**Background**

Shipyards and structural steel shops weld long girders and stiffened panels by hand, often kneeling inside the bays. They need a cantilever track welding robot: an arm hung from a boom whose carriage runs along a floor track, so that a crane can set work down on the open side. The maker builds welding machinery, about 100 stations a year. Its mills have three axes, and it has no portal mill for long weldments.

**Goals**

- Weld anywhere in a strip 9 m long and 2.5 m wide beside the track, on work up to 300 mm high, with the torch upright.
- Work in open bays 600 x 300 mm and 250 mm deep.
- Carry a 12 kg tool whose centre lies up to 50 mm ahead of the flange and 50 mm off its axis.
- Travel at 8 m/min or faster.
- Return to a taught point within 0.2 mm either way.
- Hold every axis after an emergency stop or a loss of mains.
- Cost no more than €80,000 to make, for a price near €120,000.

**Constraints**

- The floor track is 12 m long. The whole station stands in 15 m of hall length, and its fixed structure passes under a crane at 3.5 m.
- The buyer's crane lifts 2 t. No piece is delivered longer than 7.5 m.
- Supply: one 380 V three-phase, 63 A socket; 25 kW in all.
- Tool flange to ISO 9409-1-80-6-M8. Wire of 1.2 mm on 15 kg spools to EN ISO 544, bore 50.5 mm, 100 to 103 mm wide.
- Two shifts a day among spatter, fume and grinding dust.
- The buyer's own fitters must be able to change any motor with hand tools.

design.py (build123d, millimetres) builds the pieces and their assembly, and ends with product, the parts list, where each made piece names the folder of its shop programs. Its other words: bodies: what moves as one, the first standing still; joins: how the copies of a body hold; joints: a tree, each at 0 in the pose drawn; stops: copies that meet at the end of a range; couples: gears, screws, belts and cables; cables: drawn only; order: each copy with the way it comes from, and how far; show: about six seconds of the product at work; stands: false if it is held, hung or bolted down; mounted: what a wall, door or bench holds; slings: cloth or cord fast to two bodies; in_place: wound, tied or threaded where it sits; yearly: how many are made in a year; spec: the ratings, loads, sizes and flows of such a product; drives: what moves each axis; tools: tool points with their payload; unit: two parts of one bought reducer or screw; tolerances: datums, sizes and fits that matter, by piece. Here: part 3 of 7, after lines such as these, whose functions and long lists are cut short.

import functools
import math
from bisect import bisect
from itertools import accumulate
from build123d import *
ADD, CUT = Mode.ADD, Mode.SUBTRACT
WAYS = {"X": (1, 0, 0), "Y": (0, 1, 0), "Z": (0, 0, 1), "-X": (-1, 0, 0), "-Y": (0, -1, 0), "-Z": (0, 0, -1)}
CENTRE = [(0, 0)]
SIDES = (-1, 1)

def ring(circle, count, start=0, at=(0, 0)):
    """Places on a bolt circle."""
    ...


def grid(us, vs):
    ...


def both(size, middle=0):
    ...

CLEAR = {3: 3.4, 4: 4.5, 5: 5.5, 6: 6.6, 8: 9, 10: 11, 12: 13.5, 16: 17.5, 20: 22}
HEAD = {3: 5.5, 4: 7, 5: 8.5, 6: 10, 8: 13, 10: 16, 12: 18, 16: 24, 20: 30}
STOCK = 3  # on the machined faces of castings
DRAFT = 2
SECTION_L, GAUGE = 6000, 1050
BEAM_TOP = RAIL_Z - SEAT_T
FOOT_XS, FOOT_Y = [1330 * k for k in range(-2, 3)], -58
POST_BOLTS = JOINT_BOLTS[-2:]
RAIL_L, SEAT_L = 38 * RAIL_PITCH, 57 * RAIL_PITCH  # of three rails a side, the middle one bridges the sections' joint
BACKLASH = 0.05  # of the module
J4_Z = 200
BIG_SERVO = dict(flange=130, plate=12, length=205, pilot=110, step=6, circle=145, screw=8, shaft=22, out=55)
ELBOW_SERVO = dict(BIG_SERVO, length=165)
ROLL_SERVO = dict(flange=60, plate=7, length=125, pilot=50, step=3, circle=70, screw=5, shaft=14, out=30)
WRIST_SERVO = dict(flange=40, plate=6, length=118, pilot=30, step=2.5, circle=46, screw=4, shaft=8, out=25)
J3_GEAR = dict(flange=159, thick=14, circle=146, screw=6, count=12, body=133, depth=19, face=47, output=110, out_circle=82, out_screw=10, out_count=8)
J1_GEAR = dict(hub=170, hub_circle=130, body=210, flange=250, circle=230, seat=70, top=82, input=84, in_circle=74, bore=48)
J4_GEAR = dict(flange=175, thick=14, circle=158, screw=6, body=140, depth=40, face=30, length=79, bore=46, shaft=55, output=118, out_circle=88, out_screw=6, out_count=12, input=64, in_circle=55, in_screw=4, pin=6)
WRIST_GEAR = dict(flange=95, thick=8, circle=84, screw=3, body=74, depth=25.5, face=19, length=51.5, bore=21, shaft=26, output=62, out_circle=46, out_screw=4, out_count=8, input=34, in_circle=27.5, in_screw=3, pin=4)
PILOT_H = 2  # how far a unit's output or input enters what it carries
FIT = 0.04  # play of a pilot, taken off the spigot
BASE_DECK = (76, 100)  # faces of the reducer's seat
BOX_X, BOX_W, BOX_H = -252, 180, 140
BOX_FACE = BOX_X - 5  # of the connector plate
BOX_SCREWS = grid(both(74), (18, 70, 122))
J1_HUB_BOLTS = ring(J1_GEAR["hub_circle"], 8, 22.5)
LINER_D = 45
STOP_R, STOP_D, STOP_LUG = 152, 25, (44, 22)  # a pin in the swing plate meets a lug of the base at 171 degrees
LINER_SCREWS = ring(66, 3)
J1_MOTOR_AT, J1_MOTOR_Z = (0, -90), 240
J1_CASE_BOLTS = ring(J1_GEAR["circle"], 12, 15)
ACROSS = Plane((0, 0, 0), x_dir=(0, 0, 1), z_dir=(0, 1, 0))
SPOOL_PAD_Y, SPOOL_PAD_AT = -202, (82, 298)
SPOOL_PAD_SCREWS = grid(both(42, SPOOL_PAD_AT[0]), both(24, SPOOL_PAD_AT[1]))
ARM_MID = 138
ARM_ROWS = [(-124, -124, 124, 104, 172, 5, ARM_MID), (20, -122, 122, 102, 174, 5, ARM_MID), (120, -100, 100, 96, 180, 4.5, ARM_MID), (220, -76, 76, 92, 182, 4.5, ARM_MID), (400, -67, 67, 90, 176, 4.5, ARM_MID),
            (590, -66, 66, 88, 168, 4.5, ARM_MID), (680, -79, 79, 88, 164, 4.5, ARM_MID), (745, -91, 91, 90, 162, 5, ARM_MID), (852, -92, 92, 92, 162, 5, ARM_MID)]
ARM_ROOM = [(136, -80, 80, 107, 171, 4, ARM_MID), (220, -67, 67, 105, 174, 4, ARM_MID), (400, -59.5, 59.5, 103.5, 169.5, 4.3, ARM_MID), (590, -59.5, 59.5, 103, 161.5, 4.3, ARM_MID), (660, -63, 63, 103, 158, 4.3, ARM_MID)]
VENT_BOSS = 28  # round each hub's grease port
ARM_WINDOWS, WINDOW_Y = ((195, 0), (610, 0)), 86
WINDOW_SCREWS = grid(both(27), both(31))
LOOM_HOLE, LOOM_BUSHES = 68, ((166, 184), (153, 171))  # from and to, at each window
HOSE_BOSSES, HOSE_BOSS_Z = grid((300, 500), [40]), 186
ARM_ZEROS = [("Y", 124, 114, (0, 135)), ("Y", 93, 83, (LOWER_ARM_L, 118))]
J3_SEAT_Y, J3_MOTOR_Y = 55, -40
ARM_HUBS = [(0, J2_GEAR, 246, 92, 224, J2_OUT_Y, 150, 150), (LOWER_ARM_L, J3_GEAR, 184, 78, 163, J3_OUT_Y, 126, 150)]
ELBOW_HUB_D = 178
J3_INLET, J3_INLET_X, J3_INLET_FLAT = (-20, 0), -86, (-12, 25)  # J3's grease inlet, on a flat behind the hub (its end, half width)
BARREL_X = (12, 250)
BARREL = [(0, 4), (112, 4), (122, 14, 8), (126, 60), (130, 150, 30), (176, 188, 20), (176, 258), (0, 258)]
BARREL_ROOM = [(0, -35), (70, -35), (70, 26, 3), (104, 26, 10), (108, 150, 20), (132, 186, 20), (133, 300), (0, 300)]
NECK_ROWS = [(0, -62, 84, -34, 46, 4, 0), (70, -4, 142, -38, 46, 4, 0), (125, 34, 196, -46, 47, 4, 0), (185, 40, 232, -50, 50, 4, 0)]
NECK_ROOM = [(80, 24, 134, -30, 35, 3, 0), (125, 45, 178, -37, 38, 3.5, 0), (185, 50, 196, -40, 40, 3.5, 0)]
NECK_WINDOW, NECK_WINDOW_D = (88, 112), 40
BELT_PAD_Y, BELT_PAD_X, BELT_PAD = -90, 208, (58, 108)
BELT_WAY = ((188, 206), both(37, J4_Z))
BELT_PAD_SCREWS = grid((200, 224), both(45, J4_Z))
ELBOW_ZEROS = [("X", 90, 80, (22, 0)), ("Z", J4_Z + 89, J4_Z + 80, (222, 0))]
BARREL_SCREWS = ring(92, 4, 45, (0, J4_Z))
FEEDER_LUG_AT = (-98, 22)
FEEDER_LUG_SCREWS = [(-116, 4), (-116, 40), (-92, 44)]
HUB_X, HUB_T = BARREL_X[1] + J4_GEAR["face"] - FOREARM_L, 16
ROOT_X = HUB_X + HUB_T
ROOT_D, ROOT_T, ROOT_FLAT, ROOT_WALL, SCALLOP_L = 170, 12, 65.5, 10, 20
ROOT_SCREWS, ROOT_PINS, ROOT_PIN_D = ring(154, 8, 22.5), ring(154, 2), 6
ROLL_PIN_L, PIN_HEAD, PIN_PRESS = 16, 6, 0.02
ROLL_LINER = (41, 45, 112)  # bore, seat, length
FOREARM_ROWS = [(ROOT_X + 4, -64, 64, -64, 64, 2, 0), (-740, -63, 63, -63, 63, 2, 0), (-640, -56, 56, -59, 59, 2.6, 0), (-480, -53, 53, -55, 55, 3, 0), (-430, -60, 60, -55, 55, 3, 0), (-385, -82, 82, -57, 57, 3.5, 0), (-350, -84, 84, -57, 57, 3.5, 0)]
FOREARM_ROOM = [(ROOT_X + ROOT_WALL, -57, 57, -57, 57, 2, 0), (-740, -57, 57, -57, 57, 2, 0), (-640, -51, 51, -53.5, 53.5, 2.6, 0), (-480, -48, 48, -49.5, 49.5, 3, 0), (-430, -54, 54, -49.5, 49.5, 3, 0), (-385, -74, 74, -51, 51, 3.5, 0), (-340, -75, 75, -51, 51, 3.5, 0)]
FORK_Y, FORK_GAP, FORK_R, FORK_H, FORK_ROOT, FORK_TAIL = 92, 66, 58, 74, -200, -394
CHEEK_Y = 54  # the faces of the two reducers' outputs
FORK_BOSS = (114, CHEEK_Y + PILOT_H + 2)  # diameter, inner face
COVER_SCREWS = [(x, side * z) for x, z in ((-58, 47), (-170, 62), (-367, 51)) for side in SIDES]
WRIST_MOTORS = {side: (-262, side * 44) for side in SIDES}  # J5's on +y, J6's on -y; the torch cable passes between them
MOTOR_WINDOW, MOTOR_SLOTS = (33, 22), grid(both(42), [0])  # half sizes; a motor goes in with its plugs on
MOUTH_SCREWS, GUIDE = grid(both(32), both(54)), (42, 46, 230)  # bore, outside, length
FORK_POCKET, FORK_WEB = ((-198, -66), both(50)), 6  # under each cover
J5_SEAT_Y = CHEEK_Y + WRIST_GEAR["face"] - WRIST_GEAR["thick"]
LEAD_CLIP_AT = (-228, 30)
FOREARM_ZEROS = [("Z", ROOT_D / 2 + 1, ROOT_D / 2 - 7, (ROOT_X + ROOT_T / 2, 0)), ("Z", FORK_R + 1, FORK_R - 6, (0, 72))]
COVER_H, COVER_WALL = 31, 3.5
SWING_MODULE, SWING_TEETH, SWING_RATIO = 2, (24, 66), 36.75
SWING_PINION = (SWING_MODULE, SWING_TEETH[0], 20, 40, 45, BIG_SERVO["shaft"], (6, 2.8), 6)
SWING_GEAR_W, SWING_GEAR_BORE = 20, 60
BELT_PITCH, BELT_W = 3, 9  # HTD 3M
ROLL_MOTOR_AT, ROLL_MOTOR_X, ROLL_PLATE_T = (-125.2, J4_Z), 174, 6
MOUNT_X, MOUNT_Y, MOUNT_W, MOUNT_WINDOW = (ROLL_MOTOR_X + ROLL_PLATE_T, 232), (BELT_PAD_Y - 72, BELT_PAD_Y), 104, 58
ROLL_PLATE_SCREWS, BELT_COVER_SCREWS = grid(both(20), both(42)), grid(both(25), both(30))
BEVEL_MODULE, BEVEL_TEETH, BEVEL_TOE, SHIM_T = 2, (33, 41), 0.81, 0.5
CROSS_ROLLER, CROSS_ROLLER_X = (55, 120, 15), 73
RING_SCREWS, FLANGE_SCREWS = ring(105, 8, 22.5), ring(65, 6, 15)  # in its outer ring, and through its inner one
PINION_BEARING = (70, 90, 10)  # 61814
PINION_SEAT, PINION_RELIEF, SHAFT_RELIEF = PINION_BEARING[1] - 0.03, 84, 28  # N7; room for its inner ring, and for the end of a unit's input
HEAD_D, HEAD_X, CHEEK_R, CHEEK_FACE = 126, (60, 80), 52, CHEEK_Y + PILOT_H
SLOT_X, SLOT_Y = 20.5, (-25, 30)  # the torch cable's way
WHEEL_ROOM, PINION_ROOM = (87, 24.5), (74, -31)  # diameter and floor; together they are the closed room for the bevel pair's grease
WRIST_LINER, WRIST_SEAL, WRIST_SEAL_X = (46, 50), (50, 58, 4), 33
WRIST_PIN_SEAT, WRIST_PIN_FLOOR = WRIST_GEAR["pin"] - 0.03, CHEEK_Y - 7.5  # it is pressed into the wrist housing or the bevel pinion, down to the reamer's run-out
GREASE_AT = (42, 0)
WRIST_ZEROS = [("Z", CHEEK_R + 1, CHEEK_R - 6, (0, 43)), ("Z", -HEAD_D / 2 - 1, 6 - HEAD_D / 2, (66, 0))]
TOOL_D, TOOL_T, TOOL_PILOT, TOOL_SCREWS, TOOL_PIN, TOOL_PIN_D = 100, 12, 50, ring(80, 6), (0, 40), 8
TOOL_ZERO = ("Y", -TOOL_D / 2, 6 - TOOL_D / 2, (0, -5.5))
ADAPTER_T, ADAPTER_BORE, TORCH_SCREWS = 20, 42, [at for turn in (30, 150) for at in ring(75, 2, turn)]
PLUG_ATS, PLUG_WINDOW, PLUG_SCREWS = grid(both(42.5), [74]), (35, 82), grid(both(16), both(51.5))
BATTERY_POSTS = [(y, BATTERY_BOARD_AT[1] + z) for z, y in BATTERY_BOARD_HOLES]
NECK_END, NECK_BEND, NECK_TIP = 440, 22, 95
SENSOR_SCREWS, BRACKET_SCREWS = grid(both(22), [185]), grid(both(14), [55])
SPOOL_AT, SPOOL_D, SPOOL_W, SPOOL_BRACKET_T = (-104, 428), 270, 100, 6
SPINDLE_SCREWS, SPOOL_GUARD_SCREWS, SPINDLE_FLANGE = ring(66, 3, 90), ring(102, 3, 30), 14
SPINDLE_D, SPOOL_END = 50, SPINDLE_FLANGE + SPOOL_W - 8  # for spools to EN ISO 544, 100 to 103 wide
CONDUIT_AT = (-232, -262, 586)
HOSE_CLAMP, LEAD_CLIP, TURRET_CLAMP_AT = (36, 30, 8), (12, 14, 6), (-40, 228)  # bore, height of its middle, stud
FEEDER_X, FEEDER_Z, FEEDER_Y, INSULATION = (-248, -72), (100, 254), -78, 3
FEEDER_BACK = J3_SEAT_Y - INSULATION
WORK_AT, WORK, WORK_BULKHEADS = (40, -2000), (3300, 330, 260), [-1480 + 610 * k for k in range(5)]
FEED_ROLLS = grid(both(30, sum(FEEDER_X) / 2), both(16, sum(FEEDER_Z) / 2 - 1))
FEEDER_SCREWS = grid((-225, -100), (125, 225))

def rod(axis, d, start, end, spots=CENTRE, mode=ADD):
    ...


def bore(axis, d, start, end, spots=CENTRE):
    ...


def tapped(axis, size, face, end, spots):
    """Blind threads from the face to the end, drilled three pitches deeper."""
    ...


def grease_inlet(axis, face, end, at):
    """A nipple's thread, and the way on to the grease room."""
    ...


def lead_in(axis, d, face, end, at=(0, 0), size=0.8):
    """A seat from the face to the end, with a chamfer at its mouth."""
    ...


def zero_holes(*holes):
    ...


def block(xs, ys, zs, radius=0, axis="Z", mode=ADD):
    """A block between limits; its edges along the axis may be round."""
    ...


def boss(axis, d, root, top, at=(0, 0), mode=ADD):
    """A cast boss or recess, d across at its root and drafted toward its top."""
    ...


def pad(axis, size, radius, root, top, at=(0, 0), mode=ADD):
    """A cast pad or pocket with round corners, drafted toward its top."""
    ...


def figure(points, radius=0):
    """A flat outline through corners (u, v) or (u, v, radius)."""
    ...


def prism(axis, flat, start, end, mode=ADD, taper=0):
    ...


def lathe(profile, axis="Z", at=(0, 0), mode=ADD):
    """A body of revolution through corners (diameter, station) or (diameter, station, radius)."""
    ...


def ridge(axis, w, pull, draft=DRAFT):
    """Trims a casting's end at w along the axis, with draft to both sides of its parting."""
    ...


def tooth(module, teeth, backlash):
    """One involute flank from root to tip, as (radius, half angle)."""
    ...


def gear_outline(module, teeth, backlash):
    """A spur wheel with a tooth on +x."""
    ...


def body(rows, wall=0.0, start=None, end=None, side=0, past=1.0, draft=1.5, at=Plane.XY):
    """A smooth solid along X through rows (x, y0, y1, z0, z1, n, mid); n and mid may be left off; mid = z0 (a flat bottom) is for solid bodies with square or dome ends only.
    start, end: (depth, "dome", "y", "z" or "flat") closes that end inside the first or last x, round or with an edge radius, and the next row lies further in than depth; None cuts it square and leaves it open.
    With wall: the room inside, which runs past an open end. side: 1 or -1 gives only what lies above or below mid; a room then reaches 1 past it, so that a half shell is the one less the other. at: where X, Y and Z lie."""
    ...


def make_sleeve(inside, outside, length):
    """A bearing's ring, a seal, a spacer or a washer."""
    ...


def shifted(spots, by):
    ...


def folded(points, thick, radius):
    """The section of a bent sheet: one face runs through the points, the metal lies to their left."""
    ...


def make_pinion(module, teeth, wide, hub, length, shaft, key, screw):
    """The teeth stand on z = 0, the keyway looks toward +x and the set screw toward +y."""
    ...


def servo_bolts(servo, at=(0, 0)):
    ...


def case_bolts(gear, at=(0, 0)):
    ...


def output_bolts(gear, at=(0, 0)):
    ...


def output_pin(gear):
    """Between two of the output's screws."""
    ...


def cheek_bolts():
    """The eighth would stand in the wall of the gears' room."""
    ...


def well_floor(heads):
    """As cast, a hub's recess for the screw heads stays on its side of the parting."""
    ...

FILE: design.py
@functools.cache
def lower_arm_blank():
    with BuildPart() as blank:
        add(body(ARM_ROWS, start=(124, "z"), end=(92, "z"), draft=DRAFT))
        for x, gear, d, rim, recess, face, heads, well in ARM_HUBS:
            boss("Z", d - 2, ARM_MID - 10, rim - STOCK, (x, 0))
            boss("Z", recess - 8, rim - STOCK, face - 4 - STOCK, (x, 0), CUT)
            boss("Z", well + 2, 190, well_floor(heads), (x, 0), CUT)
        for at in ARM_WINDOWS:
            pad("Z", (76, 84), 14, 112, WINDOW_Y - STOCK, at)
        for at in HOSE_BOSSES:
            boss("Z", 28, 160, HOSE_BOSS_Z, at)
        with BuildSketch() as scoop:
            with Locations((402, 0)):
                SlotOverall(320, 76)
        prism("Z", scoop.sketch, 86, 97, CUT, taper=50)
    return blank.part


@functools.cache
def lower_arm_core():
    with BuildPart() as core:
        add(body(ARM_ROOM, start=(30, "dome"), end=(30, "dome"), draft=DRAFT))
        for at in ARM_WINDOWS:
            boss("Z", 66, ARM_MID + 5, 215, at)
            boss("Z", 54, ARM_MID - 5, 55, at)
    return core.part


def make_lower_arm():
    with BuildPart() as arm:
        add(lower_arm_blank())
        add(lower_arm_core(), mode=CUT)
        for x, gear, d, rim, recess, face, heads, well in ARM_HUBS:
            bore("Z", d + 2, rim - STOCK, rim, [(x, 0)])
            bore("Z", recess, rim, face - 4, [(x, 0)])
            lead_in("Z", gear["output"], face - 4, face, (x, 0))
            bore("Z", well - 4, heads, well_floor(heads) + 1, [(x, 0)])
            rod("Z", VENT_BOSS, face - 4 - STOCK, well_floor(heads), [(x, 0)])
            bore("Z", 8, face - 4 - STOCK, well_floor(heads), [(x, 0)])
            bore("Z", CLEAR[gear["out_screw"]], face, heads, output_bolts(gear, (x, 0)))
        for at in ARM_WINDOWS:
            block(both(40, at[0]), both(44), (WINDOW_Y - STOCK, WINDOW_Y), mode=CUT)
            tapped("Z", 4, WINDOW_Y, WINDOW_Y + 8, shifted(WINDOW_SCREWS, at))
        for at, (low, high) in zip(ARM_WINDOWS, LOOM_BUSHES):
            bore("Z", LOOM_HOLE, low, high + 6, [at])
        tapped("Z", HOSE_CLAMP[2], HOSE_BOSS_Z, HOSE_BOSS_Z - 10, HOSE_BOSSES)
        zero_holes(*ARM_ZEROS)
    return arm.part


def make_window_cover():
    with BuildPart() as cover:
        block(both(35), both(39), (0, 3), 10)
        bore("Z", CLEAR[4], 0, 3, WINDOW_SCREWS)
    return cover.part


@functools.cache
def elbow_blank():
    with BuildPart() as blank:
        lathe(BARREL, "X", (0, J4_Z))
        ridge("X", BARREL_X[1] + 6, "Y")
        ridge("-X", BARREL_X[0] - 6, "Y")
        add(body(NECK_ROWS, draft=DRAFT, at=ACROSS))
        lathe([(0, J3_MOTOR_Y - STOCK), (ELBOW_HUB_D - 3, J3_MOTOR_Y - STOCK), (ELBOW_HUB_D, 0), (ELBOW_HUB_D - 4, J3_SEAT_Y + STOCK), (0, J3_SEAT_Y + STOCK)], "Y")
        pad("Y", (62, 68), 14, 0, J3_SEAT_Y + STOCK, FEEDER_LUG_AT)
        pad("Y", BELT_PAD, 8, -20, BELT_PAD_Y - STOCK, (BELT_PAD_X, J4_Z))
        pad("Y", (36, 20), 8, J3_SEAT_Y + STOCK, 22, (FEEDER_LUG_AT[0] - 5, FEEDER_LUG_AT[1]), CUT)
        boss("Y", 104, J3_SEAT_Y + STOCK, 0, mode=CUT)
        boss("Y", 103, J3_MOTOR_Y - STOCK, 0, mode=CUT)
    return blank.part


@functools.cache
def elbow_core():
    with BuildPart() as core:
        lathe(BARREL_ROOM, "X", (0, J4_Z))
        ridge("X", 298, "Y")
        ridge("-X", -33, "Y")
        add(body(NECK_ROOM, start=(14, "flat"), draft=DRAFT, at=ACROSS))
        for y in (-20, 24):
            pad("Y", (36, 56), 17, 0, y, (86, 57))
    return core.part


def make_elbow():
    axis = (0, J4_Z)
    with BuildPart() as elbow:
        add(elbow_blank())
        add(elbow_core(), mode=CUT)
        split(bisect_by=Plane.YZ.offset(BARREL_X[1]), keep=Keep.BOTTOM)
        split(bisect_by=Plane.XZ.offset(-BELT_PAD_Y), keep=Keep.BOTTOM)
        bore("X", 130, 0, BARREL_X[0], [axis])
        block((-140, 95), (J3_SEAT_Y, J3_SEAT_Y + 5), (-95, 95), mode=CUT)
        bore("Y", ELBOW_HUB_D + 2, J3_MOTOR_Y - STOCK, J3_MOTOR_Y)
        lead_in("Y", J3_GEAR["body"], J3_SEAT_Y, J3_SEAT_Y - J3_GEAR["depth"] - 1)
        lead_in("Y", ELBOW_SERVO["pilot"], J3_MOTOR_Y, J3_MOTOR_Y + 8)
        tapped("Y", 6, J3_SEAT_Y, J3_SEAT_Y - 18, case_bolts(J3_GEAR))
        tapped("Y", 8, J3_MOTOR_Y, J3_MOTOR_Y + 18, servo_bolts(ELBOW_SERVO))
        tapped("Y", 8, J3_SEAT_Y, J3_SEAT_Y - 18, FEEDER_LUG_SCREWS)
        bore("Y", NECK_WINDOW_D, -60, 60, [NECK_WINDOW])
        block((-ELBOW_HUB_D / 2, J3_INLET_X), (J3_MOTOR_Y, J3_INLET_FLAT[0]), both(J3_INLET_FLAT[1]), mode=CUT)
        grease_inlet("X", J3_INLET_X, 0, J3_INLET)
        lead_in("X", J4_GEAR["body"], BARREL_X[1], BARREL_X[1] - J4_GEAR["depth"] - 1.5, axis)
        tapped("X", J4_GEAR["screw"], BARREL_X[1], BARREL_X[1] - 14, case_bolts(J4_GEAR, axis))
        bore("X", 5, BARREL_X[0], BARREL_X[0] + 18, BARREL_SCREWS)
        block(BELT_WAY[0], (BELT_PAD_Y, -50), BELT_WAY[1], 8.5, "Y", CUT)
        tapped("Y", 5, BELT_PAD_Y, BELT_PAD_Y + 14, BELT_PAD_SCREWS)
        zero_holes(*ELBOW_ZEROS)
    return elbow.part


def fork_outline(inset=0):
    """The fork and its covers, seen from the side."""
    with BuildSketch() as outline:
        r = FORK_R - inset
        half = [(0, r), (-65, r, 200 + inset), (-170, FORK_H - inset, 200 - inset), (-310, FORK_H - inset, 200 - inset), (FORK_TAIL + 5 + inset, r + 6, 28 - inset)]
        add(figure([*half, (FORK_TAIL + inset, 0), *((x, -z, *bend) for x, z, *bend in half[::-1])]))
        Circle(r)
    return outline.sketch


def drafted(xs, half, radius):
    """A room between the fork's arms that widens to both sides of the parting."""
    with BuildPart() as room:
        with BuildSketch() as waist:
            with Locations((sum(xs) / 2, 0)):
                RectangleRounded(xs[1] - xs[0], 2 * half, radius)
        extrude(waist.sketch, FORK_H + 8, both=True, taper=-DRAFT / 2)
    return room.part


@functools.cache
def forearm_blank():
    with BuildPart() as gap:
        add(drafted((FORK_ROOT + STOCK, 90), FORK_GAP, 8))
        with BuildPart(mode=CUT):
            rod("Y", FORK_BOSS[0], -80, 80)
            add(drafted((-90, 90), FORK_BOSS[1], 8), mode=CUT)
    with BuildPart() as flange:
        rod("X", ROOT_D, ROOT_X - 8, ROOT_X + ROOT_T + 8)
        ridge("-X", ROOT_X - 6, "Z")
        ridge("X", ROOT_X + ROOT_T + 5, "Z")
    with BuildPart() as blank:
        prism("Y", fork_outline(), -110, 110)
        for side in ("Y", "-Y"):
            ridge(side, (FORK_Y + 5) * WAYS[side][1], "Z")
        add(body(FOREARM_ROWS, draft=DRAFT))
        with BuildSketch() as ribs:
            Polygon((ROOT_X + 24, -62), (-420, -60), (-420, 60), (ROOT_X + 24, 62), align=None)
        extrude(ribs.sketch, 22, both=True, taper=12)
        add(flange.part)
        add(gap.part, mode=CUT)
    return blank.part


@functools.cache
def forearm_core():
    with BuildPart() as core:
        add(body(FOREARM_ROOM, start=(6, "flat"), draft=DRAFT))
        for side in SIDES:
            pad("Z", (162, 160), 14, 0, 56 * side, (-293, 0))
            pad("Z", (104, 159), 14, 0, (FORK_H - 7) * side, (-264.5, 0))
            pad("Z", (100, 88), 30, 0, 43 * side, (FORK_ROOT + 5, 0))
        rod("X", 56, ROOT_X - 45, ROOT_X + 30)
        block((FORK_ROOT, FORK_ROOT + 40), both(FORK_GAP - 1), both(FORK_H + 6), 10.5)
    return core.part


def make_forearm():
    with BuildPart() as forearm:
        add(forearm_blank())
        add(forearm_core(), mode=CUT)
        split(bisect_by=Plane.YZ.offset(ROOT_X))
        for side, (x, z) in WRIST_MOTORS.items():
            face, behind, beyond = side * FORK_Y, (ROOT_X + ROOT_T, ROOT_X + ROOT_T + SCALLOP_L), (side * ROOT_FLAT, side * ROOT_D)
            split(bisect_by=Plane((0, face, 0), z_dir=(0, side, 0)), keep=Keep.BOTTOM)
            block(both(MOTOR_WINDOW[0], x), (face, side * 70), both(MOTOR_WINDOW[1], z), 4.5, "Y", CUT)
            bore("Y", 4, face, side * 70, shifted(MOTOR_SLOTS, (x, z)))
            block(FORK_POCKET[0], (face, side * (FORK_GAP + FORK_WEB)), FORK_POCKET[1], 12, "Y", CUT)
            tapped("Y", 4, face, face - side * 9, COVER_SCREWS)
            bore("Y", WRIST_GEAR["flange"] + 1, face, side * J5_SEAT_Y)
            lead_in("Y", WRIST_GEAR["body"], side * J5_SEAT_Y, side * CHEEK_Y)
            bore("Y", 3, side * J5_SEAT_Y, side * CHEEK_Y, case_bolts(WRIST_GEAR))
            block(behind, beyond, both(ROOT_D), mode=CUT)  # scallops for the root's screws
            block(behind, both(ROOT_D), beyond, mode=CUT)
        bore("X", CLEAR[6], ROOT_X, ROOT_X + ROOT_T, ROOT_SCREWS)
        bore("X", ROOT_PIN_D, ROOT_X, ROOT_X + PIN_HEAD + 1, ROOT_PINS)  # blind, so the pins are captive
        tapped("X", 4, FORK_ROOT, FORK_ROOT - 8, MOUTH_SCREWS)
        bore("Z", LEAD_CLIP[2], -FORK_H, 10 - FORK_H, [LEAD_CLIP_AT])
        zero_holes(*FOREARM_ZEROS)
    return forearm.part


@functools.cache
def wrist_cover_blank():
    """It lies on z = 0."""
    with BuildPart() as blank:
        prism("Z", fork_outline(), -2, COVER_H, taper=DRAFT)
        fillet(blank.edges().group_by(Axis.Z)[-1], 7)
    return blank.part

@functools.cache
def wrist_cover_core():
    with BuildPart() as core:
        prism("Z", fork_outline(COVER_WALL), -2, COVER_H - COVER_WALL, taper=DRAFT)
        fillet(core.edges().group_by(Axis.Z)[-1], 3)
        for x, y in COVER_SCREWS:
            pad("Z", (15, 32), 6.5, COVER_H, -2, (x, y + math.copysign(8, y)), CUT)
        prism("Z", fork_outline(20), -2, -24, taper=DRAFT)
    return core.part


def make_wrist_cover():
    with BuildPart() as cover:
        add(wrist_cover_blank())
        add(wrist_cover_core(), mode=CUT)
        split(bisect_by=Plane.XY)
        bore("Z", CLEAR[4], 0, COVER_H, COVER_SCREWS)
        bore("Z", 8, COVER_H - 8, COVER_H, COVER_SCREWS)
    return cover.part


# ======== Motors and reducers
def make_servo_case(servo):
    """Its flange stands on z = 0, its shaft looks up; brake and encoder are at the back."""
    half, length = servo["flange"] / 2, servo["length"]
    small = servo is WRIST_SERVO
    waist = servo["circle"] / 2 - HEAD[servo["screw"]] / 2 - 1
    with BuildPart() as case:
        with BuildSketch() as flange:
            Rectangle(2 * half, 2 * half)
            chamfer(flange.vertices(), 0.1 * half if small else 0.14 * half)
        extrude(amount=-servo["plate"])
        for start, end, inset in ((0, 0.55, 0), (0.55, 0.57, 0.03), (0.57, 0.8, 0)):
            with BuildSketch(Plane.XY.offset(-start * length)):
                Rectangle(2 * half * (1 - inset), 2 * half * (1 - inset))
                Rectangle(2 * waist * (1 - inset), 2 * waist * (1 - inset), rotation=45, mode=Mode.INTERSECT)
            extrude(amount=(start - end) * length)
        lathe([(0, -length), (1.35 * half, -length, 0.15 * half), (1.4 * half, -0.8 * length), (0, -0.8 * length)])
        if not small:
            rod("Z", 0.11 * half, -0.8 * length - 0.06 * half, -0.8 * length, ring(1.8 * half, 4, 45))  # screw heads of the brake's cover and the encoder's cap
            rod("Z", 0.09 * half, -length - 0.03 * half, -length, ring(0.9 * half, 4, 45))
        rod("Z", servo["pilot"] - FIT, 0, servo["step"])
        rod("X", 0.5 * half, 0, 1.35 * half, [(0, -0.68 * length)])  # power and encoder plugs
        rod("X", 0.34 * half, 0, 1.15 * half, [(0, -0.89 * length)])
        bore("Z", 1.1 * half + 0.8, -0.52 * length, -servo["plate"])
        bore("Z", servo["shaft"] + 0.1, -0.9 * length, servo["step"])
        bore("Z", servo["screw"] if small else CLEAR[servo["screw"]], -servo["plate"], 0, servo_bolts(servo)[::2 if small else 1])
    return case.part


def make_servo_rotor(servo):
    """Large shafts have a key and a centre thread, small ones a flat."""
    d, out = servo["shaft"] - FIT / 2, servo["out"]
    with BuildPart() as rotor:
        lathe([(0, 1 - 0.9 * servo["length"]), (d, 1 - 0.9 * servo["length"]), (d, out - 0.5), (d - 1, out), (0, out)])
        rod("Z", 0.55 * servo["flange"], 0.2 - 0.52 * servo["length"], -0.2 - servo["plate"])
        if d > 20:
            block((0, 13.5), both(2.99), (12, out - 3))
            bore("Z", 6, out - 18, out)
        else:
            block((servo["shaft"] / 2 - 0.5, d), both(d), (servo["step"] + 1, out), mode=CUT)
    return rotor.part


def make_cycloid_case(gear):
    with BuildPart() as case:
        pilot, low = gear["body"] - FIT, -gear["depth"]
        lathe([(gear["output"] + 0.6, low), (pilot - 2, low), (pilot, low + 1), (pilot, 0), (gear["flange"], 0), (gear["flange"], gear["thick"]),
               (gear["body"] - 4, gear["thick"]), (gear["body"] - 4, gear["face"] - 7), (gear["output"] + 0.1, gear["face"] - 7), (gear["output"] + 0.1, 0), (gear["output"] + 0.6, 0)])
        bore("Z", CLEAR[gear["screw"]], 0, gear["thick"], case_bolts(gear))
    return case.part


def make_cycloid_output(gear):
    with BuildPart() as output:
        d = gear["output"] - FIT
        lathe([(42.2, 2 - gear["depth"]), (d, 2 - gear["depth"]), (d, gear["face"] - 1), (d - 2, gear["face"]), (42.2, gear["face"])])
        bore("Z", gear["out_screw"], gear["face"] - 2 * gear["out_screw"], gear["face"], output_bolts(gear))
    return output.part


def make_cycloid_input():
    """It sits on the motor's shaft; z = 0 is the motor's flange."""
    with BuildPart() as gear:
        out = BIG_SERVO["out"]
        lathe([(22, 10), (38, 10), (38, 64), (24, 68), (24, 98), (42, 98), (42, 115), (12, 115), (12, 100), (6.6, 100), (6.6, out), (22, out)])
        block((0, 13.8), both(3), (10, out), mode=CUT)
    return gear.part


def make_swing_reducer_hub():
    with BuildPart() as hub:
        d = J1_GEAR["hub"] - FIT
        lathe([(61.5, 0), (d - 1, 0), (d, 0.5), (d, 8), (150, 8), (150, 68), (61.5, 68)])
        bore("Z", 12, 0, 22, J1_HUB_BOLTS)
    return hub.part


def make_swing_reducer_case():
    with BuildPart() as case:
        d, face, top = J1_GEAR["body"] - FIT, J1_GEAR["seat"], J1_GEAR["top"]
        lathe([(150.1, 8.2), (d, 8.2), (d, face - 20), (J1_GEAR["flange"], face - 20), (J1_GEAR["flange"], face), (d, face), (d, top - 1), (d - 2, top), (90.1, top), (90.1, 68.2), (150.1, 68.2)])
        bore("Z", CLEAR[10], face - 20, face, J1_CASE_BOLTS)
    return case.part


def make_swing_reducer_input():
    with BuildPart() as sleeve:
        top, hole = J1_GEAR["input"], J1_GEAR["bore"]
        lathe([(hole, 12), (61.4, 12), (61.4, 68.4), (90, 68.4), (90, top), (60 - FIT, top), (60 - FIT, top + 5), (hole, top + 5)])
        bore("Z", 6, top - 10, top, ring(J1_GEAR["in_circle"], 6))
    return sleeve.part


def make_wave_housing(gear):
    with BuildPart() as case:
        d, low, top = gear["body"] - FIT, -gear["depth"], gear["face"] - PILOT_H - 1
        lathe([(gear["shaft"] + 0.1, low), (d - 1.6, low), (d, low + 0.8), (d, 0), (gear["flange"], 0), (gear["flange"], gear["thick"]), (d, gear["thick"]), (d, top - 0.8), (d - 1.6, top),
               (gear["output"] + 0.1, top), (gear["output"] + 0.1, 2), (gear["shaft"] + 0.1, 2)])
        bore("Z", CLEAR[gear["screw"]], 0, gear["thick"], case_bolts(gear))
    return case.part


def make_wave_output(gear):
    with BuildPart() as output:
        d = gear["output"] - FIT
        lathe([(gear["shaft"] + 0.9, 2.3), (d, 2.3), (d, gear["face"] - 0.5), (d - 1, gear["face"]), (gear["shaft"] + 0.9, gear["face"])])
        bore("Z", gear["out_screw"], gear["face"] - 2 * gear["out_screw"], gear["face"], output_bolts(gear))
        bore("Z", gear["pin"], gear["face"] - gear["pin"], gear["face"], output_pin(gear))
    return output.part


def make_wave_input(gear):
    with BuildPart() as shaft:
        top, low = gear["face"] + 1, gear["face"] + 1 - gear["length"]
        lathe([(gear["bore"], low), (gear["input"] - FIT, low), (gear["input"] - FIT, -gear["depth"] - 0.4), (gear["shaft"], -gear["depth"] - 0.4), (gear["shaft"], top), (gear["bore"], top)])
        bore("Z", gear["in_screw"], low, low + 5, ring(gear["in_circle"], 6))
    return shaft.part


# ======== Gears, belts and shafts
def make_swing_gear():
    with BuildPart() as gear:
        extrude(gear_outline(SWING_MODULE, SWING_TEETH[1], BACKLASH * SWING_MODULE), SWING_GEAR_W, dir=WAYS["Z"])
        lead_in("Z", SWING_GEAR_BORE, 0, SWING_GEAR_W)
        bore("Z", CLEAR[6], 0, SWING_GEAR_W, ring(J1_GEAR["in_circle"], 6))
        bore("Z", 11, SWING_GEAR_W - 7, SWING_GEAR_W, ring(J1_GEAR["in_circle"], 6))
    return gear.part


def make_swing_pinion():
    return make_pinion(*SWING_PINION)


def make_swing_liner():
    """It keeps the cables off the turning sleeve; the lip seal runs on it."""
    with BuildPart() as liner:
        d, top = LINER_D - FIT, J1_MOTOR_Z - BASE_DECK[0] - 4
        lathe([(41, -4), (78, -4), (78, 0), (d, 0), (d, top - 2), (d - 1.5, top), (39, top), (39, -3)])
        bore("Z", CLEAR[4], -4, 0, LINER_SCREWS)
    return liner.part


def make_stop_pin():
    """Its collar bears on z = 0; the shank is pressed in."""
    with BuildPart() as pin:
        d = STOP_D + 0.06
        lathe([(0, -27), (d - 2, -27), (d, -26), (d, 0), (30, 0), (30, 2), (STOP_D, 2), (STOP_D, 19), (STOP_D - 2, 20), (0, 20)])
    return pin.part


def pulley_d(teeth):
    return teeth * BELT_PITCH / math.pi - 0.76


def pulley_rim(teeth):
    with BuildSketch() as rim:
        Circle(pulley_d(teeth) / 2)
        with PolarLocations(pulley_d(teeth) / 2 - 0.3, teeth):
            Circle(0.9, mode=CUT)
    return rim.sketch


def make_flanged_pulley(teeth, shaft):
    """The belt runs on z = 0; the set screw looks toward +x."""
    with BuildPart() as pulley:
        prism("Z", pulley_rim(teeth), -5, 5)
        for side in SIDES:
            rod("Z", pulley_d(teeth) + 4, 5 * side, 6 * side)
        rod("Z", shaft + 10, -12, -6)
        rod("Z", shaft + 2.5, -12.5, -12)
        bore("Z", shaft, -12.5, 6)
        bore("X", 3, 0, shaft + 5, [(0, -9)])
    return pulley.part


def make_ring_pulley(teeth, gear):
    """Its recess looks up and centres it on the reducer's input."""
    with BuildPart() as pulley:
        prism("Z", pulley_rim(teeth), -5, 5 + PILOT_H)
        bore("Z", gear["bore"], -5, 5)
        lead_in("Z", gear["input"], 5 + PILOT_H, 5, size=0.4)
        bore("Z", CLEAR[gear["in_screw"]], -5, 5, ring(gear["in_circle"], 6))
    return pulley.part


def make_belt(teeth, motor):
    """Round the driven pulley at the origin and the motor's; its teeth are left off."""
    far, (small, large) = math.hypot(*motor), (pulley_d(n) / 2 for n in teeth)
    way, lean = math.atan2(motor[1], motor[0]), math.acos((large - small) / far)

    def loop(out):
        at = lambda centre, r, a: (centre[0] + (r + out) * math.cos(way + a), centre[1] + (r + out) * math.sin(way + a))
        big, little = [at((0, 0), large, a) for a in (lean, math.pi, -lean)], [at(motor, small, a) for a in (-lean, 0, lean)]
        return Wire([Edge.make_three_point_arc(*big), Edge.make_line(big[2], little[0]), Edge.make_three_point_arc(*little), Edge.make_line(little[2], big[0])])

    with BuildPart() as belt:
        prism("Z", Face(loop(1.3), [loop(0)]), *both(BELT_W / 2))
    return belt.part


def make_bevel(teeth, mate, hub):
    """A straight bevel wheel with its cone's apex at the origin and a tooth on +x; hub: its profile from the back cone to the toe."""
    radius, height, toe = BEVEL_MODULE * teeth / 2, BEVEL_MODULE * mate / 2, BEVEL_TOE
    cone = math.atan2(radius, height)
    back = radius / math.cos(cone)
    on_back = lambda rise, side=0: Vector(radius + rise * math.cos(cone), side, height - rise * math.sin(cone))
    flank = tooth(BEVEL_MODULE, teeth / math.cos(cone), 0.15)
    flank = [(flank[0][0] - 0.6, flank[0][1])] + flank[-4:]
    heel = [on_back(r * math.cos(a) - back, side * r * math.sin(a)) * 0.99 for side in SIDES for r, a in flank[::side]]
    root, deep = on_back(-1.25 * BEVEL_MODULE), on_back(-2.2 * BEVEL_MODULE)
    one = Solid.make_loft([Wire.make_polygon(heel), Wire.make_polygon([p * (toe + 0.02) for p in heel])], ruled=True)
    with BuildPart() as wheel:
        lathe([(2 * toe * root.X, toe * root.Z), (2 * root.X, root.Z), (2 * deep.X, deep.Z), *hub])
        with PolarLocations(0, teeth):
            add(one)
    return wheel.part


def make_bevel_wheel():
    """Its spigot centres it in the crossed roller bearing; the lip seal is pressed into its front."""
    bore_d, seal, back, spigot = WRIST_LINER[0], WRIST_SEAL_X + WRIST_SEAL[2], CROSS_ROLLER_X - SHIM_T, CROSS_ROLLER[0] - FIT / 2
    with BuildPart() as wheel:
        add(make_bevel(*BEVEL_TEETH[::-1], [(76, 38), (76, back), (spigot, back), (spigot, back + 6), (spigot - 1, back + 6.5), (bore_d, back + 6.5), (bore_d, seal + 8), (52, seal + 5), (52, seal), (WRIST_SEAL[1], seal), (WRIST_SEAL[1], 30)]))
        tapped("Z", 5, back, back - 12, FLANGE_SCREWS)
    return wheel.part


def make_bevel_pinion():
    """It sits on the twist reducer's output, and its hub carries the wrist's second bearing."""
    hub, back, pilot = PINION_BEARING[0] - FIT / 4, CHEEK_Y - SHIM_T, WRIST_GEAR["output"]
    with BuildPart() as pinion:
        add(make_bevel(*BEVEL_TEETH, [(hub - 1.6, 45), (hub, 45.8), (hub, CHEEK_FACE), (pilot, CHEEK_FACE), (pilot, back), (SHAFT_RELIEF, back), (SHAFT_RELIEF, back - 2), (0, back - 2), (0, 35)]))
        bore("Z", CLEAR[4], 30, back, output_bolts(WRIST_GEAR))
        bore("Z", 7.4, 30, back - 10, output_bolts(WRIST_GEAR))
        bore("Z", WRIST_PIN_SEAT, WRIST_PIN_FLOOR, back, [(x, -y) for x, y in output_pin(WRIST_GEAR)])
    return pinion.part


def make_shim(inside, outside, d, holes):
    """Peeled to the thickness that sets a bevel gear's mesh."""
    with BuildPart() as shim:
        add(make_sleeve(inside, outside, SHIM_T))
        bore("Z", d, 0, SHIM_T, holes)
    return shim.part


def make_roller_outer_ring():
    with BuildPart() as outer:
        d, wide = CROSS_ROLLER[1] - FIT / 2, CROSS_ROLLER[2]
        add(make_sleeve(85.1, d, wide))
        bore("Z", CLEAR[5], 0, wide, RING_SCREWS)
        bore("Z", 9.5, wide - 5.4, wide, RING_SCREWS)
    return outer.part


def make_roller_inner_ring():
    with BuildPart() as inner:
        add(make_sleeve(CROSS_ROLLER[0], 85, CROSS_ROLLER[2]))
        bore("Z", CLEAR[5], 0, CROSS_ROLLER[2], FLANGE_SCREWS)
    return inner.part


def make_wrist_housing():
    """Open toward the forearm for the torch cable; the bevel pair's room is closed by two sealed bearings, the liner and its seal."""
    back, front = HEAD_X
    with BuildPart() as housing:
        rod("Y", 2 * CHEEK_R, *both(CHEEK_FACE))
        block((0, back), both(CHEEK_FACE), both(CHEEK_R))
        rod("X", HEAD_D, back, front)
        block((-CHEEK_R, SLOT_X), SLOT_Y, both(HEAD_D), mode=CUT)
        lead_in("X", CROSS_ROLLER[1], front, CROSS_ROLLER_X, size=0.5)
        bore("X", WHEEL_ROOM[0], front, WHEEL_ROOM[1])
        bore("X", WRIST_LINER[1], SLOT_X, WHEEL_ROOM[1])
        tapped("X", 5, CROSS_ROLLER_X, CROSS_ROLLER_X - 12, RING_SCREWS)
        lead_in("Y", PINION_SEAT, -CHEEK_FACE, PINION_BEARING[2] - CHEEK_FACE)
        bore("Y", PINION_RELIEF, -CHEEK_FACE, PINION_BEARING[2] + 1 - CHEEK_FACE)
        bore("Y", PINION_ROOM[0], -CHEEK_FACE, PINION_ROOM[1])
        bore("Y", 6, PINION_ROOM[1], SLOT_Y[0], cheek_bolts())  # for the driver; plugged
        lead_in("Y", WRIST_GEAR["output"], CHEEK_FACE, CHEEK_Y, size=0.4)
        bore("Y", SHAFT_RELIEF, CHEEK_Y, CHEEK_Y - 2)
        bore("Y", CLEAR[4], CHEEK_Y, SLOT_Y[1], cheek_bolts())
        bore("Y", WRIST_PIN_SEAT, CHEEK_Y, WRIST_PIN_FLOOR, output_pin(WRIST_GEAR))
        bore("Z", 6, *both(CHEEK_R), [GREASE_AT])
        zero_holes(*WRIST_ZEROS)
    return housing.part


def make_wrist_liner():
    """It is pressed into the housing's wall; the bevel wheel's lip seal runs on it."""
    (bore_d, d), floor, end = WRIST_LINER, WHEEL_ROOM[1], WRIST_SEAL_X + WRIST_SEAL[2] + 3
    with BuildPart() as liner:
        lathe([(bore_d + 2.4, SLOT_X), (d - 0.6, SLOT_X), (d + 0.06, SLOT_X + 0.4), (d + 0.06, floor), (d + 4, floor), (d + 4, floor + 2), (d, floor + 2), (d, end - 1.5), (d - 1.2, end), (bore_d + 1, end), (bore_d, end - 1), (bore_d, SLOT_X + 3)])
    return liner.part


def make_roll_hub():
    """It is centred on the J4 output; a dowel and a diamond pin locate the forearm on it."""
    with BuildPart() as hub:
        pilot, seat_d = J4_GEAR["output"], ROLL_LINER[1]
        lathe([(pilot + 1, -PILOT_H), (ROOT_D - 2, -PILOT_H), (ROOT_D, 1 - PILOT_H), (ROOT_D, HUB_T - 1), (ROOT_D - 2, HUB_T), (seat_d + 1.6, HUB_T), (seat_d, HUB_T - 0.8), (seat_d, 2), (58, 2), (58, 0), (pilot, 0), (pilot, 0.5 - PILOT_H)])
        bore("Z", CLEAR[6], 0, HUB_T, output_bolts(J4_GEAR))
        bore("Z", 11, HUB_T - 6.5, HUB_T, output_bolts(J4_GEAR))
        bore("Z", J4_GEAR["pin"], 0, HUB_T, output_pin(J4_GEAR))
        bore("Z", 6, -PILOT_H, HUB_T, ROOT_SCREWS)
        bore("Z", ROOT_PIN_D, HUB_T - 10, HUB_T, ROOT_PINS)
    return hub.part


def make_roll_liner():
    """It is pressed into the roll hub, and keeps the cables off the reducer's turning shaft, its pulley and the pulley's screws."""
    bore_d, d, length = ROLL_LINER
    with BuildPart() as liner:
        lathe([(bore_d + 4, 3), (52, 3), (52, 0), (d + 0.06, 0), (d + 0.06, -13), (d - 0.4, -14), (d - 0.4, -length), (bore_d + 1.4, -length), (bore_d, 2 - length), (bore_d, 0)])
    return liner.part


def make_roll_motor_mount():
    """The belt's loop lies in it before the motor goes in, and is laid on the pulley through its front."""
    outer = MOUNT_Y[0]
    with BuildPart() as mount:
        block(MOUNT_X, MOUNT_Y, both(MOUNT_W / 2, J4_Z), 6, "Y")
        block(BELT_WAY[0], (outer + 8, BELT_PAD_Y), BELT_WAY[1], 8.5, "Y", CUT)
        bore("X", MOUNT_WINDOW, *MOUNT_X, [ROLL_MOTOR_AT])
        tapped("X", 5, MOUNT_X[0], MOUNT_X[0] + 10, shifted(ROLL_PLATE_SCREWS, ROLL_MOTOR_AT))
        tapped("X", 4, MOUNT_X[1], MOUNT_X[1] - 7, shifted(BELT_COVER_SCREWS, ROLL_MOTOR_AT))
        bore("Y", CLEAR[5], outer, BELT_PAD_Y, BELT_PAD_SCREWS)
        bore("Y", 10, outer, outer + 4, BELT_PAD_SCREWS)
    return mount.part


def make_roll_motor_plate():
    """Its slots set the belt's tension."""
    with BuildPart() as plate:
        with BuildSketch():
            RectangleRounded(66, MOUNT_W, 4)
            with Locations(ROLL_PLATE_SCREWS):
                SlotOverall(11.5, CLEAR[5], mode=CUT)
        extrude(amount=ROLL_PLATE_T)
        bore("Z", ROLL_SERVO["pilot"] + 0.3, 0, ROLL_PLATE_T)
        bore("Z", 5, 0, ROLL_PLATE_T, servo_bolts(ROLL_SERVO))
    return plate.part


def make_belt_cover():
    with BuildPart() as cover:
        block(both(33), both(38), (0, 2), 8)
        bore("Z", CLEAR[4], 0, 2, BELT_COVER_SCREWS)
    return cover.part


def make_wrist_motor_plate():
    """Its slots set the belt's tension."""
    with BuildPart() as plate:
        with BuildSketch():
            RectangleRounded(102, 44, 3)
            with Locations(MOTOR_SLOTS):
                SlotOverall(8.5, CLEAR[4], mode=CUT)
        extrude(amount=4)
        bore("Z", WRIST_SERVO["pilot"] + 0.3, 0, 4)
        bore("Z", CLEAR[4], 0, 4, servo_bolts(WRIST_SERVO)[::2])
    return plate.part


def make_cable_guide():
    """It shuts the fork's mouth, and leads the torch cable between the wrist motors."""
    bore_d, d, length = GUIDE
    with BuildPart() as guide:
        block(both(49), both(62), (0, 4), 8)
        lathe([(0, 0), (d + 14, 0), (d, -26, 30), (d, -length), (0, -length)])
        lathe([(0, 4), (bore_d + 16, 4), (bore_d, -26, 32), (bore_d, -length), (0, -length)], mode=CUT)
        bore("Z", CLEAR[4], 0, 4, MOUTH_SCREWS)
    return guide.part


def make_barrel_cap():
    with BuildPart() as cap:
        rod("Z", 110, 0, 3)
        bore("Z", 40, 0, 3)
        bore("Z", CLEAR[5], 0, 3, shifted(BARREL_SCREWS, (0, -J4_Z)))
    return cap.part


def make_connector_plate():
    with BuildPart() as plate:
        x = (BOX_FACE, BOX_X)
        block(x, both(83), (9, 131), 6, "X")
        bore("X", CLEAR[5], *x, BOX_SCREWS)
        for y, z in PLUG_ATS:
            block(x, both(PLUG_WINDOW[0] / 2, y), both(PLUG_WINDOW[1] / 2, z), 2, "X", CUT)
            bore("X", 4, *x, shifted(PLUG_SCREWS, (y, z)))
        bore("X", 3, *x, BATTERY_POSTS)
    return plate.part


def make_robot_plug():
    """A latched heavy-duty socket with its hood and gland; it stands on z = 0."""
    with BuildPart() as plug:
        block(both(21.5), both(56.5), (0, 4), 4)
        block(both(21.5), both(46.5), (4, 28), 5)
        prism("X", figure([(-46.5, 28), (46.5, 28), (46.5, 104, 12), (-46.5, 104, 12)]), *both(20.5))
        for side in SIDES:
            block((side * 20, side * 25), both(30), (12, 42), 1.5)
        lathe([(0, 104), (36, 104), (36, 120), (28, 132), (0, 132)])
        block(both(17), both(40.5), (-14, 0), 2)
        bore("Z", CLEAR[4], 0, 4, PLUG_SCREWS)
    return plug.part


def make_grease_nipple():
    with BuildPart() as nipple:
        lathe([(0, -6), (6, -6), (6, 0), (8, 0), (8, 4), (4.5, 6), (6.5, 10, 1.5), (4, 12), (0, 12)])
    return nipple.part


# ======== Welding gear
def make_torch_flange():
    """ISO 9409-1-80-6-M8. Its spigot centres it in the crossed roller bearing."""
    spigot, bore_d = CROSS_ROLLER[0] - FIT / 2, WRIST_LINER[0]
    with BuildPart() as flange:
        lathe([(TOOL_PILOT + 1, 0), (TOOL_D - 1, 0), (TOOL_D, -0.5), (TOOL_D, 1 - TOOL_T), (82, 1 - TOOL_T), (82, -TOOL_T), (spigot, -TOOL_T), (spigot, -TOOL_T - 6), (spigot - 1, -TOOL_T - 6.5),
               (bore_d, -TOOL_T - 6.5), (bore_d, -6), (TOOL_PILOT, -6), (TOOL_PILOT, -0.5)])
        bore("Z", 8, -TOOL_T, 0, TOOL_SCREWS)
        bore("Z", TOOL_PIN_D, -TOOL_T, 0, [TOOL_PIN])
        bore("Z", CLEAR[5], -TOOL_T, 0, FLANGE_SCREWS)
        bore("Z", 9.5, -5.5, 0, FLANGE_SCREWS)
        zero_holes(TOOL_ZERO)
    return flange.part


def make_torch_adapter():
    """It insulates the torch from the arm; the torch's screws and its own don't meet."""
    with BuildPart() as adapter:
        spigot = TOOL_PILOT - FIT
        lathe([(ADAPTER_BORE, -5), (spigot - 1, -5), (spigot, -4.5), (spigot, 0), (TOOL_D, 0), (TOOL_D, ADAPTER_T - 1), (TOOL_D - 2, ADAPTER_T), (ADAPTER_BORE, ADAPTER_T)])
        bore("Z", CLEAR[8], 0, ADAPTER_T, TOOL_SCREWS)
        bore("Z", 14, 7, ADAPTER_T, TOOL_SCREWS)
        bore("Z", TOOL_PIN_D, 0, 9, [TOOL_PIN])
        bore("Z", 5, ADAPTER_T - 12, ADAPTER_T, TORCH_SCREWS)
    return adapter.part


def make_collision_mount():
    with BuildPart() as mount:
        low, spigot = ADAPTER_T, ADAPTER_BORE - 0.1
        lathe([(spigot, low - 3), (spigot, low), (88, low), (88, 80, 4), (70, 88), (0, 88), (0, 60), (34, 60), (34, low - 3)])
        block(both(24), (30, 46), (30, 78), 3, "Y")
        bore("Z", CLEAR[5], low, 88, TORCH_SCREWS)
        bore("Z", 9.5, low + 10, 88, TORCH_SCREWS)
        bore("Y", 5, 34, 46, BRACKET_SCREWS)
    return mount.part


def make_torch_body():
    with BuildPart() as grip:
        lathe([(0, 88), (64, 88), (64, 106, 2), (60, 108), (58, 150, 4), (48, 156), (0, 156)])
    return grip.part


def make_torch_nut():
    with BuildPart() as nut:
        lathe([(0, 156), (44, 156), (44, 196, 3), (30, 204), (0, 204)])
        with PolarLocations(23, 12), Locations((0, 0, 178)):
            Cylinder(2.5, 28, mode=CUT)
    return nut.part


def make_torch_neck():
    with BuildPart() as neck:
        with BuildLine(Plane.YZ) as path:
            FilletPolyline((0, 204), (0, NECK_END), tuple(nozzle_place().position)[1:], radius=90)
        with BuildSketch(Plane.XY.offset(204)):
            Circle(10)
        sweep(path=path.line)
    return neck.part


def nozzle_place():
    return Pos(0, 0, NECK_END) * Rot(-NECK_BEND, 0, 0) * Pos(0, 0, 30)


def make_gas_nozzle():
    with BuildPart() as nozzle:
        end = NECK_TIP - 30
        lathe([(0, 0), (25, 0), (25, end - 22), (19, end), (16, end), (20, end - 22), (20, 12), (8, 12), (8, end - 8), (4, end), (1.2, end), (1.2, end + 14), (0, end + 14)])
    return nozzle.part


def make_sensor_bracket():
    with BuildPart() as bracket:
        prism("Y", figure([(-26, 32), (26, 32), (36, 120), (36, 200), (-36, 200), (-36, 120)], 6), 46, 52)
        bore("Y", CLEAR[5], 46, 52, BRACKET_SCREWS + SENSOR_SCREWS)
    return bracket.part


def make_seam_sensor():
    with BuildPart() as sensor:
        block(both(64), (52, 102), (160, 255), 8, "Y")
        rod("Z", 16, 138, 160, grid(both(25), [80]))
        for x in both(38):  # windows of laser and camera
            block(both(16, x), (62, 92), (253, 255), mode=CUT)
        bore("Y", 5, 52, 64, SENSOR_SCREWS)
    return sensor.part


def make_spool_bracket():
    (x, z), back, face = CONDUIT_AT[::2], SPOOL_PAD_Y, SPOOL_PAD_Y - SPOOL_BRACKET_T
    with BuildPart() as bracket:
        prism("Y", figure([(140, 258, 8), (140, 342, 8), (-10, 342, 30), (-50, 480, 40), (x + 50, z - 60, 20), (x + 50, z - 30), (x - 40, z - 30), (x - 40, z - 100, 30), (-165, 390, 40), (-70, 258, 30), (-70, 210, 10), (-10, 210, 10), (-10, 258, 10)]), face, back)
        prism("X", folded([(back, z - 30), (back, z), (CONDUIT_AT[1] - 30, z)], SPOOL_BRACKET_T, 8), x - 40, x + 50)
        bore("Y", CLEAR[10], face, back, SPOOL_PAD_SCREWS)
        bore("Y", CLEAR[8], face, back, shifted(SPINDLE_SCREWS, SPOOL_AT))
        bore("Y", 4, face, back, shifted(SPOOL_GUARD_SCREWS, SPOOL_AT))
        bore("Y", HOSE_CLAMP[2], face, back, [TURRET_CLAMP_AT])
        bore("Z", 12, z - SPOOL_BRACKET_T, z, [CONDUIT_AT[:2]])
    return bracket.part


def make_spool_guard():
    with BuildPart() as guard:
        lathe([(89, 0), (308, 0, 8), (314, SPOOL_W + 14), (310, SPOOL_W + 14), (304, 2, 6), (89, 2)])
        bore("Z", 5, 0, 2, SPOOL_GUARD_SCREWS)
        bore("Y", 30, 100, 170, [(-120, 54)])
    return guard.part


def make_spool_spindle():
    """For the 50.5 bore of a wire spool."""
    with BuildPart() as spindle:
        lathe([(0, 0), (88, 0), (88, SPINDLE_FLANGE), (SPINDLE_D, SPINDLE_FLANGE), (SPINDLE_D, SPOOL_END - 1), (SPINDLE_D - 2, SPOOL_END), (0, SPOOL_END)])
        bore("Z", 8, 0, SPINDLE_FLANGE, SPINDLE_SCREWS)
        tapped("Z", 10, SPOOL_END, SPOOL_END - 20, CENTRE)
    return spindle.part


def make_spool_cap():
    """It presses a felt washer on the spool's hub, which drags; for a wider hub its screw is let out."""
    with BuildPart() as cap:
        lathe([(CLEAR[10], 0), (SPINDLE_D - 2, 0), (SPINDLE_D, 1), (SPINDLE_D, 10), (74, 10), (74, 15), (70, 17), (CLEAR[10], 17)])
    return cap.part


def make_spool():
    with BuildPart() as spool:
        w = SPOOL_W
        lathe([(50.5, 0), (SPOOL_D, 0), (SPOOL_D, 5), (150, 5), (150, w - 5), (SPOOL_D, w - 5), (SPOOL_D, w - 1), (SPOOL_D - 14, w - 1), (SPOOL_D - 16, w), (128, w), (122, w - 22), (74, w - 22), (72, w), (50.5, w)])
        bore("Z", 11, 0, w, [(0, 44.5)])  # for a drive pin
    return spool.part


def make_conduit_coupling():
    with BuildPart() as coupling:
        lathe([(4, -12), (12, -12), (12, 0), (19, 0), (19, 8), (13, 8), (13, 22), (21, 22), (21, 52, 2), (13, 62), (4, 62)])
    return coupling.part


def make_hose_clamp(bore_d, high, stud):
    """Its stud's shoulder stands on z = 0, the hoses run along x."""
    with BuildPart() as clamp:
        rod("Z", stud, -stud, 0)
        with BuildSketch():
            RegularPolygon(HEAD[stud] / 2, 6, major_radius=False)
        extrude(amount=high - bore_d / 2)
        rod("X", bore_d + 8, *both(HEAD[stud] * 0.75), [(0, high)])
        bore("X", bore_d, *both(HEAD[stud]), [(0, high)])
    return clamp.part


def make_feeder_insulator():
    with BuildPart() as sheet:
        block((FEEDER_X[0] + 4, FEEDER_X[1] - 2), (FEEDER_BACK, J3_SEAT_Y), (FEEDER_Z[0], FEEDER_Z[1] - 4), 5, "Y")
        bore("Y", CLEAR[6], FEEDER_BACK, J3_SEAT_Y, FEEDER_SCREWS)
    return sheet.part


def make_shoulder_bush():
    with BuildPart() as bush:
        lathe([(6.2, -5.5), (8.8, -5.5), (8.8, 0), (16, 0), (16, 2), (6.2, 2)])
    return bush.part


def make_feeder_bracket():
    with BuildPart() as bracket:
        y = (J3_SEAT_Y, J3_SEAT_Y + 6)
        prism("Y", figure([(-134, -36, 8), (-98, -36, 8), (-98, 10, 20), (-76, 48, 10), (-80, 245, 10), (-242, 245, 10), (-242, 106, 10), (-182, 100, 20)]), *y)
        bore("Y", CLEAR[8], *y, FEEDER_LUG_SCREWS)
        bore("Y", 9, *y, FEEDER_SCREWS)
    return bracket.part


def make_wire_feeder():
    with BuildPart() as feeder:
        block(FEEDER_X, (FEEDER_Y, FEEDER_BACK), FEEDER_Z, 5, "Y")
        block((FEEDER_X[0] + 32, FEEDER_X[1] - 32), (FEEDER_Y, FEEDER_Y + 14), both(36, sum(FEEDER_Z) / 2), 14, "Y", CUT)
        block((FEEDER_X[1], FEEDER_X[1] + 26), (-50, 30), (FEEDER_Z[0] + 8, FEEDER_Z[0] + 60), 4, "X")
        bore("Y", 6, FEEDER_BACK - 14, FEEDER_BACK, FEEDER_SCREWS)
        bore("Y", 8, FEEDER_Y, FEEDER_Y + 30, FEED_ROLLS)
        bore("X", 24, FEEDER_X[1] - 14, FEEDER_X[1], [(0, J4_Z)])
        bore("X", 12, FEEDER_X[0], FEEDER_X[0] + 15, [(-45, sum(FEEDER_Z) / 2)])
    return feeder.part


def make_torch_connector():
    with BuildPart() as connector:
        x = FEEDER_X[1]
        lathe([(0, x - 12), (24, x - 12), (24, x), (44, x), (44, x + 32), (40, x + 34), (0, x + 34)], "X", (0, J4_Z))
    return connector.part


def make_feed_rolls():
    x, z = sum(FEEDER_X) / 2, sum(FEEDER_Z) / 2
    with BuildPart() as rolls:
        block(both(52, x), (FEEDER_Y + 11, FEEDER_Y + 14), both(8, z))
        rod("Y", 36, FEEDER_Y + 2, FEEDER_Y + 14, FEED_ROLLS[::2])
        rod("Y", 26, FEEDER_Y + 4, FEEDER_Y + 14, FEED_ROLLS[1::2])
        bore("Y", 12, FEEDER_Y, FEEDER_Y + 6, FEED_ROLLS)
        rod("Y", 8, FEEDER_Y + 14, FEEDER_Y + 28, FEED_ROLLS)
    return rolls.part


def make_work_clamp():
    """It straddles a 10 wall whose top edge is z = 0; the cable's lug is on top."""
    with BuildPart() as clamp:
        block(both(18), both(15), (-45, 18), 4, "Y")
        block(both(5), both(15), (-45, 0), mode=CUT)
        rod("X", 12, -60, -18, [(0, -30)])
        rod("Y", 6, -35, 35, [(-54, -30)])
        rod("Z", 22, 18, 40)
    return clamp.part


def make_workpiece():
    long, wide, high = WORK
    with BuildPart() as girder:
        block(both(long / 2), both(wide / 2), (0, high))
        block(both(long / 2 - 10), both(wide / 2 - 10), (10, high), mode=CUT)
        for x in WORK_BULKHEADS:
            block(both(5, x), both(wide / 2), (0, high))
    return girder.part


# ======== Places
BEAMS = [Location((x * SECTION_L / 2, y * GAUGE / 2, 0), (0, 0, 90 + 90 * y)) for x in (1, -1) for y in SIDES]
SECTIONS = [Pos(x * SECTION_L / 2, 0, 0) for x in (1, -1)]
ENDS = [Rot(0, 0, turn) * Pos(SECTION_L, 0, 0) for turn in (0, 180)]
NOSES = [end * Pos(0, y, 0) for end in ENDS for y in both(GAUGE / 2)]
POSTS = [end * Pos(0, y, 0) for end in ENDS for y in both(GAUGE / 2 - POST_BOLTS[0][0])]
FEET = [beam * Pos(x, FOOT_Y, 0) for beam in BEAMS for x in FOOT_XS]
RAIL_SEATS = [Location((x * SEAT_L / 2, y * GAUGE / 2, BEAM_TOP), (0, 0, 90 + 90 * y)) for x in (1, -1) for y in SIDES]
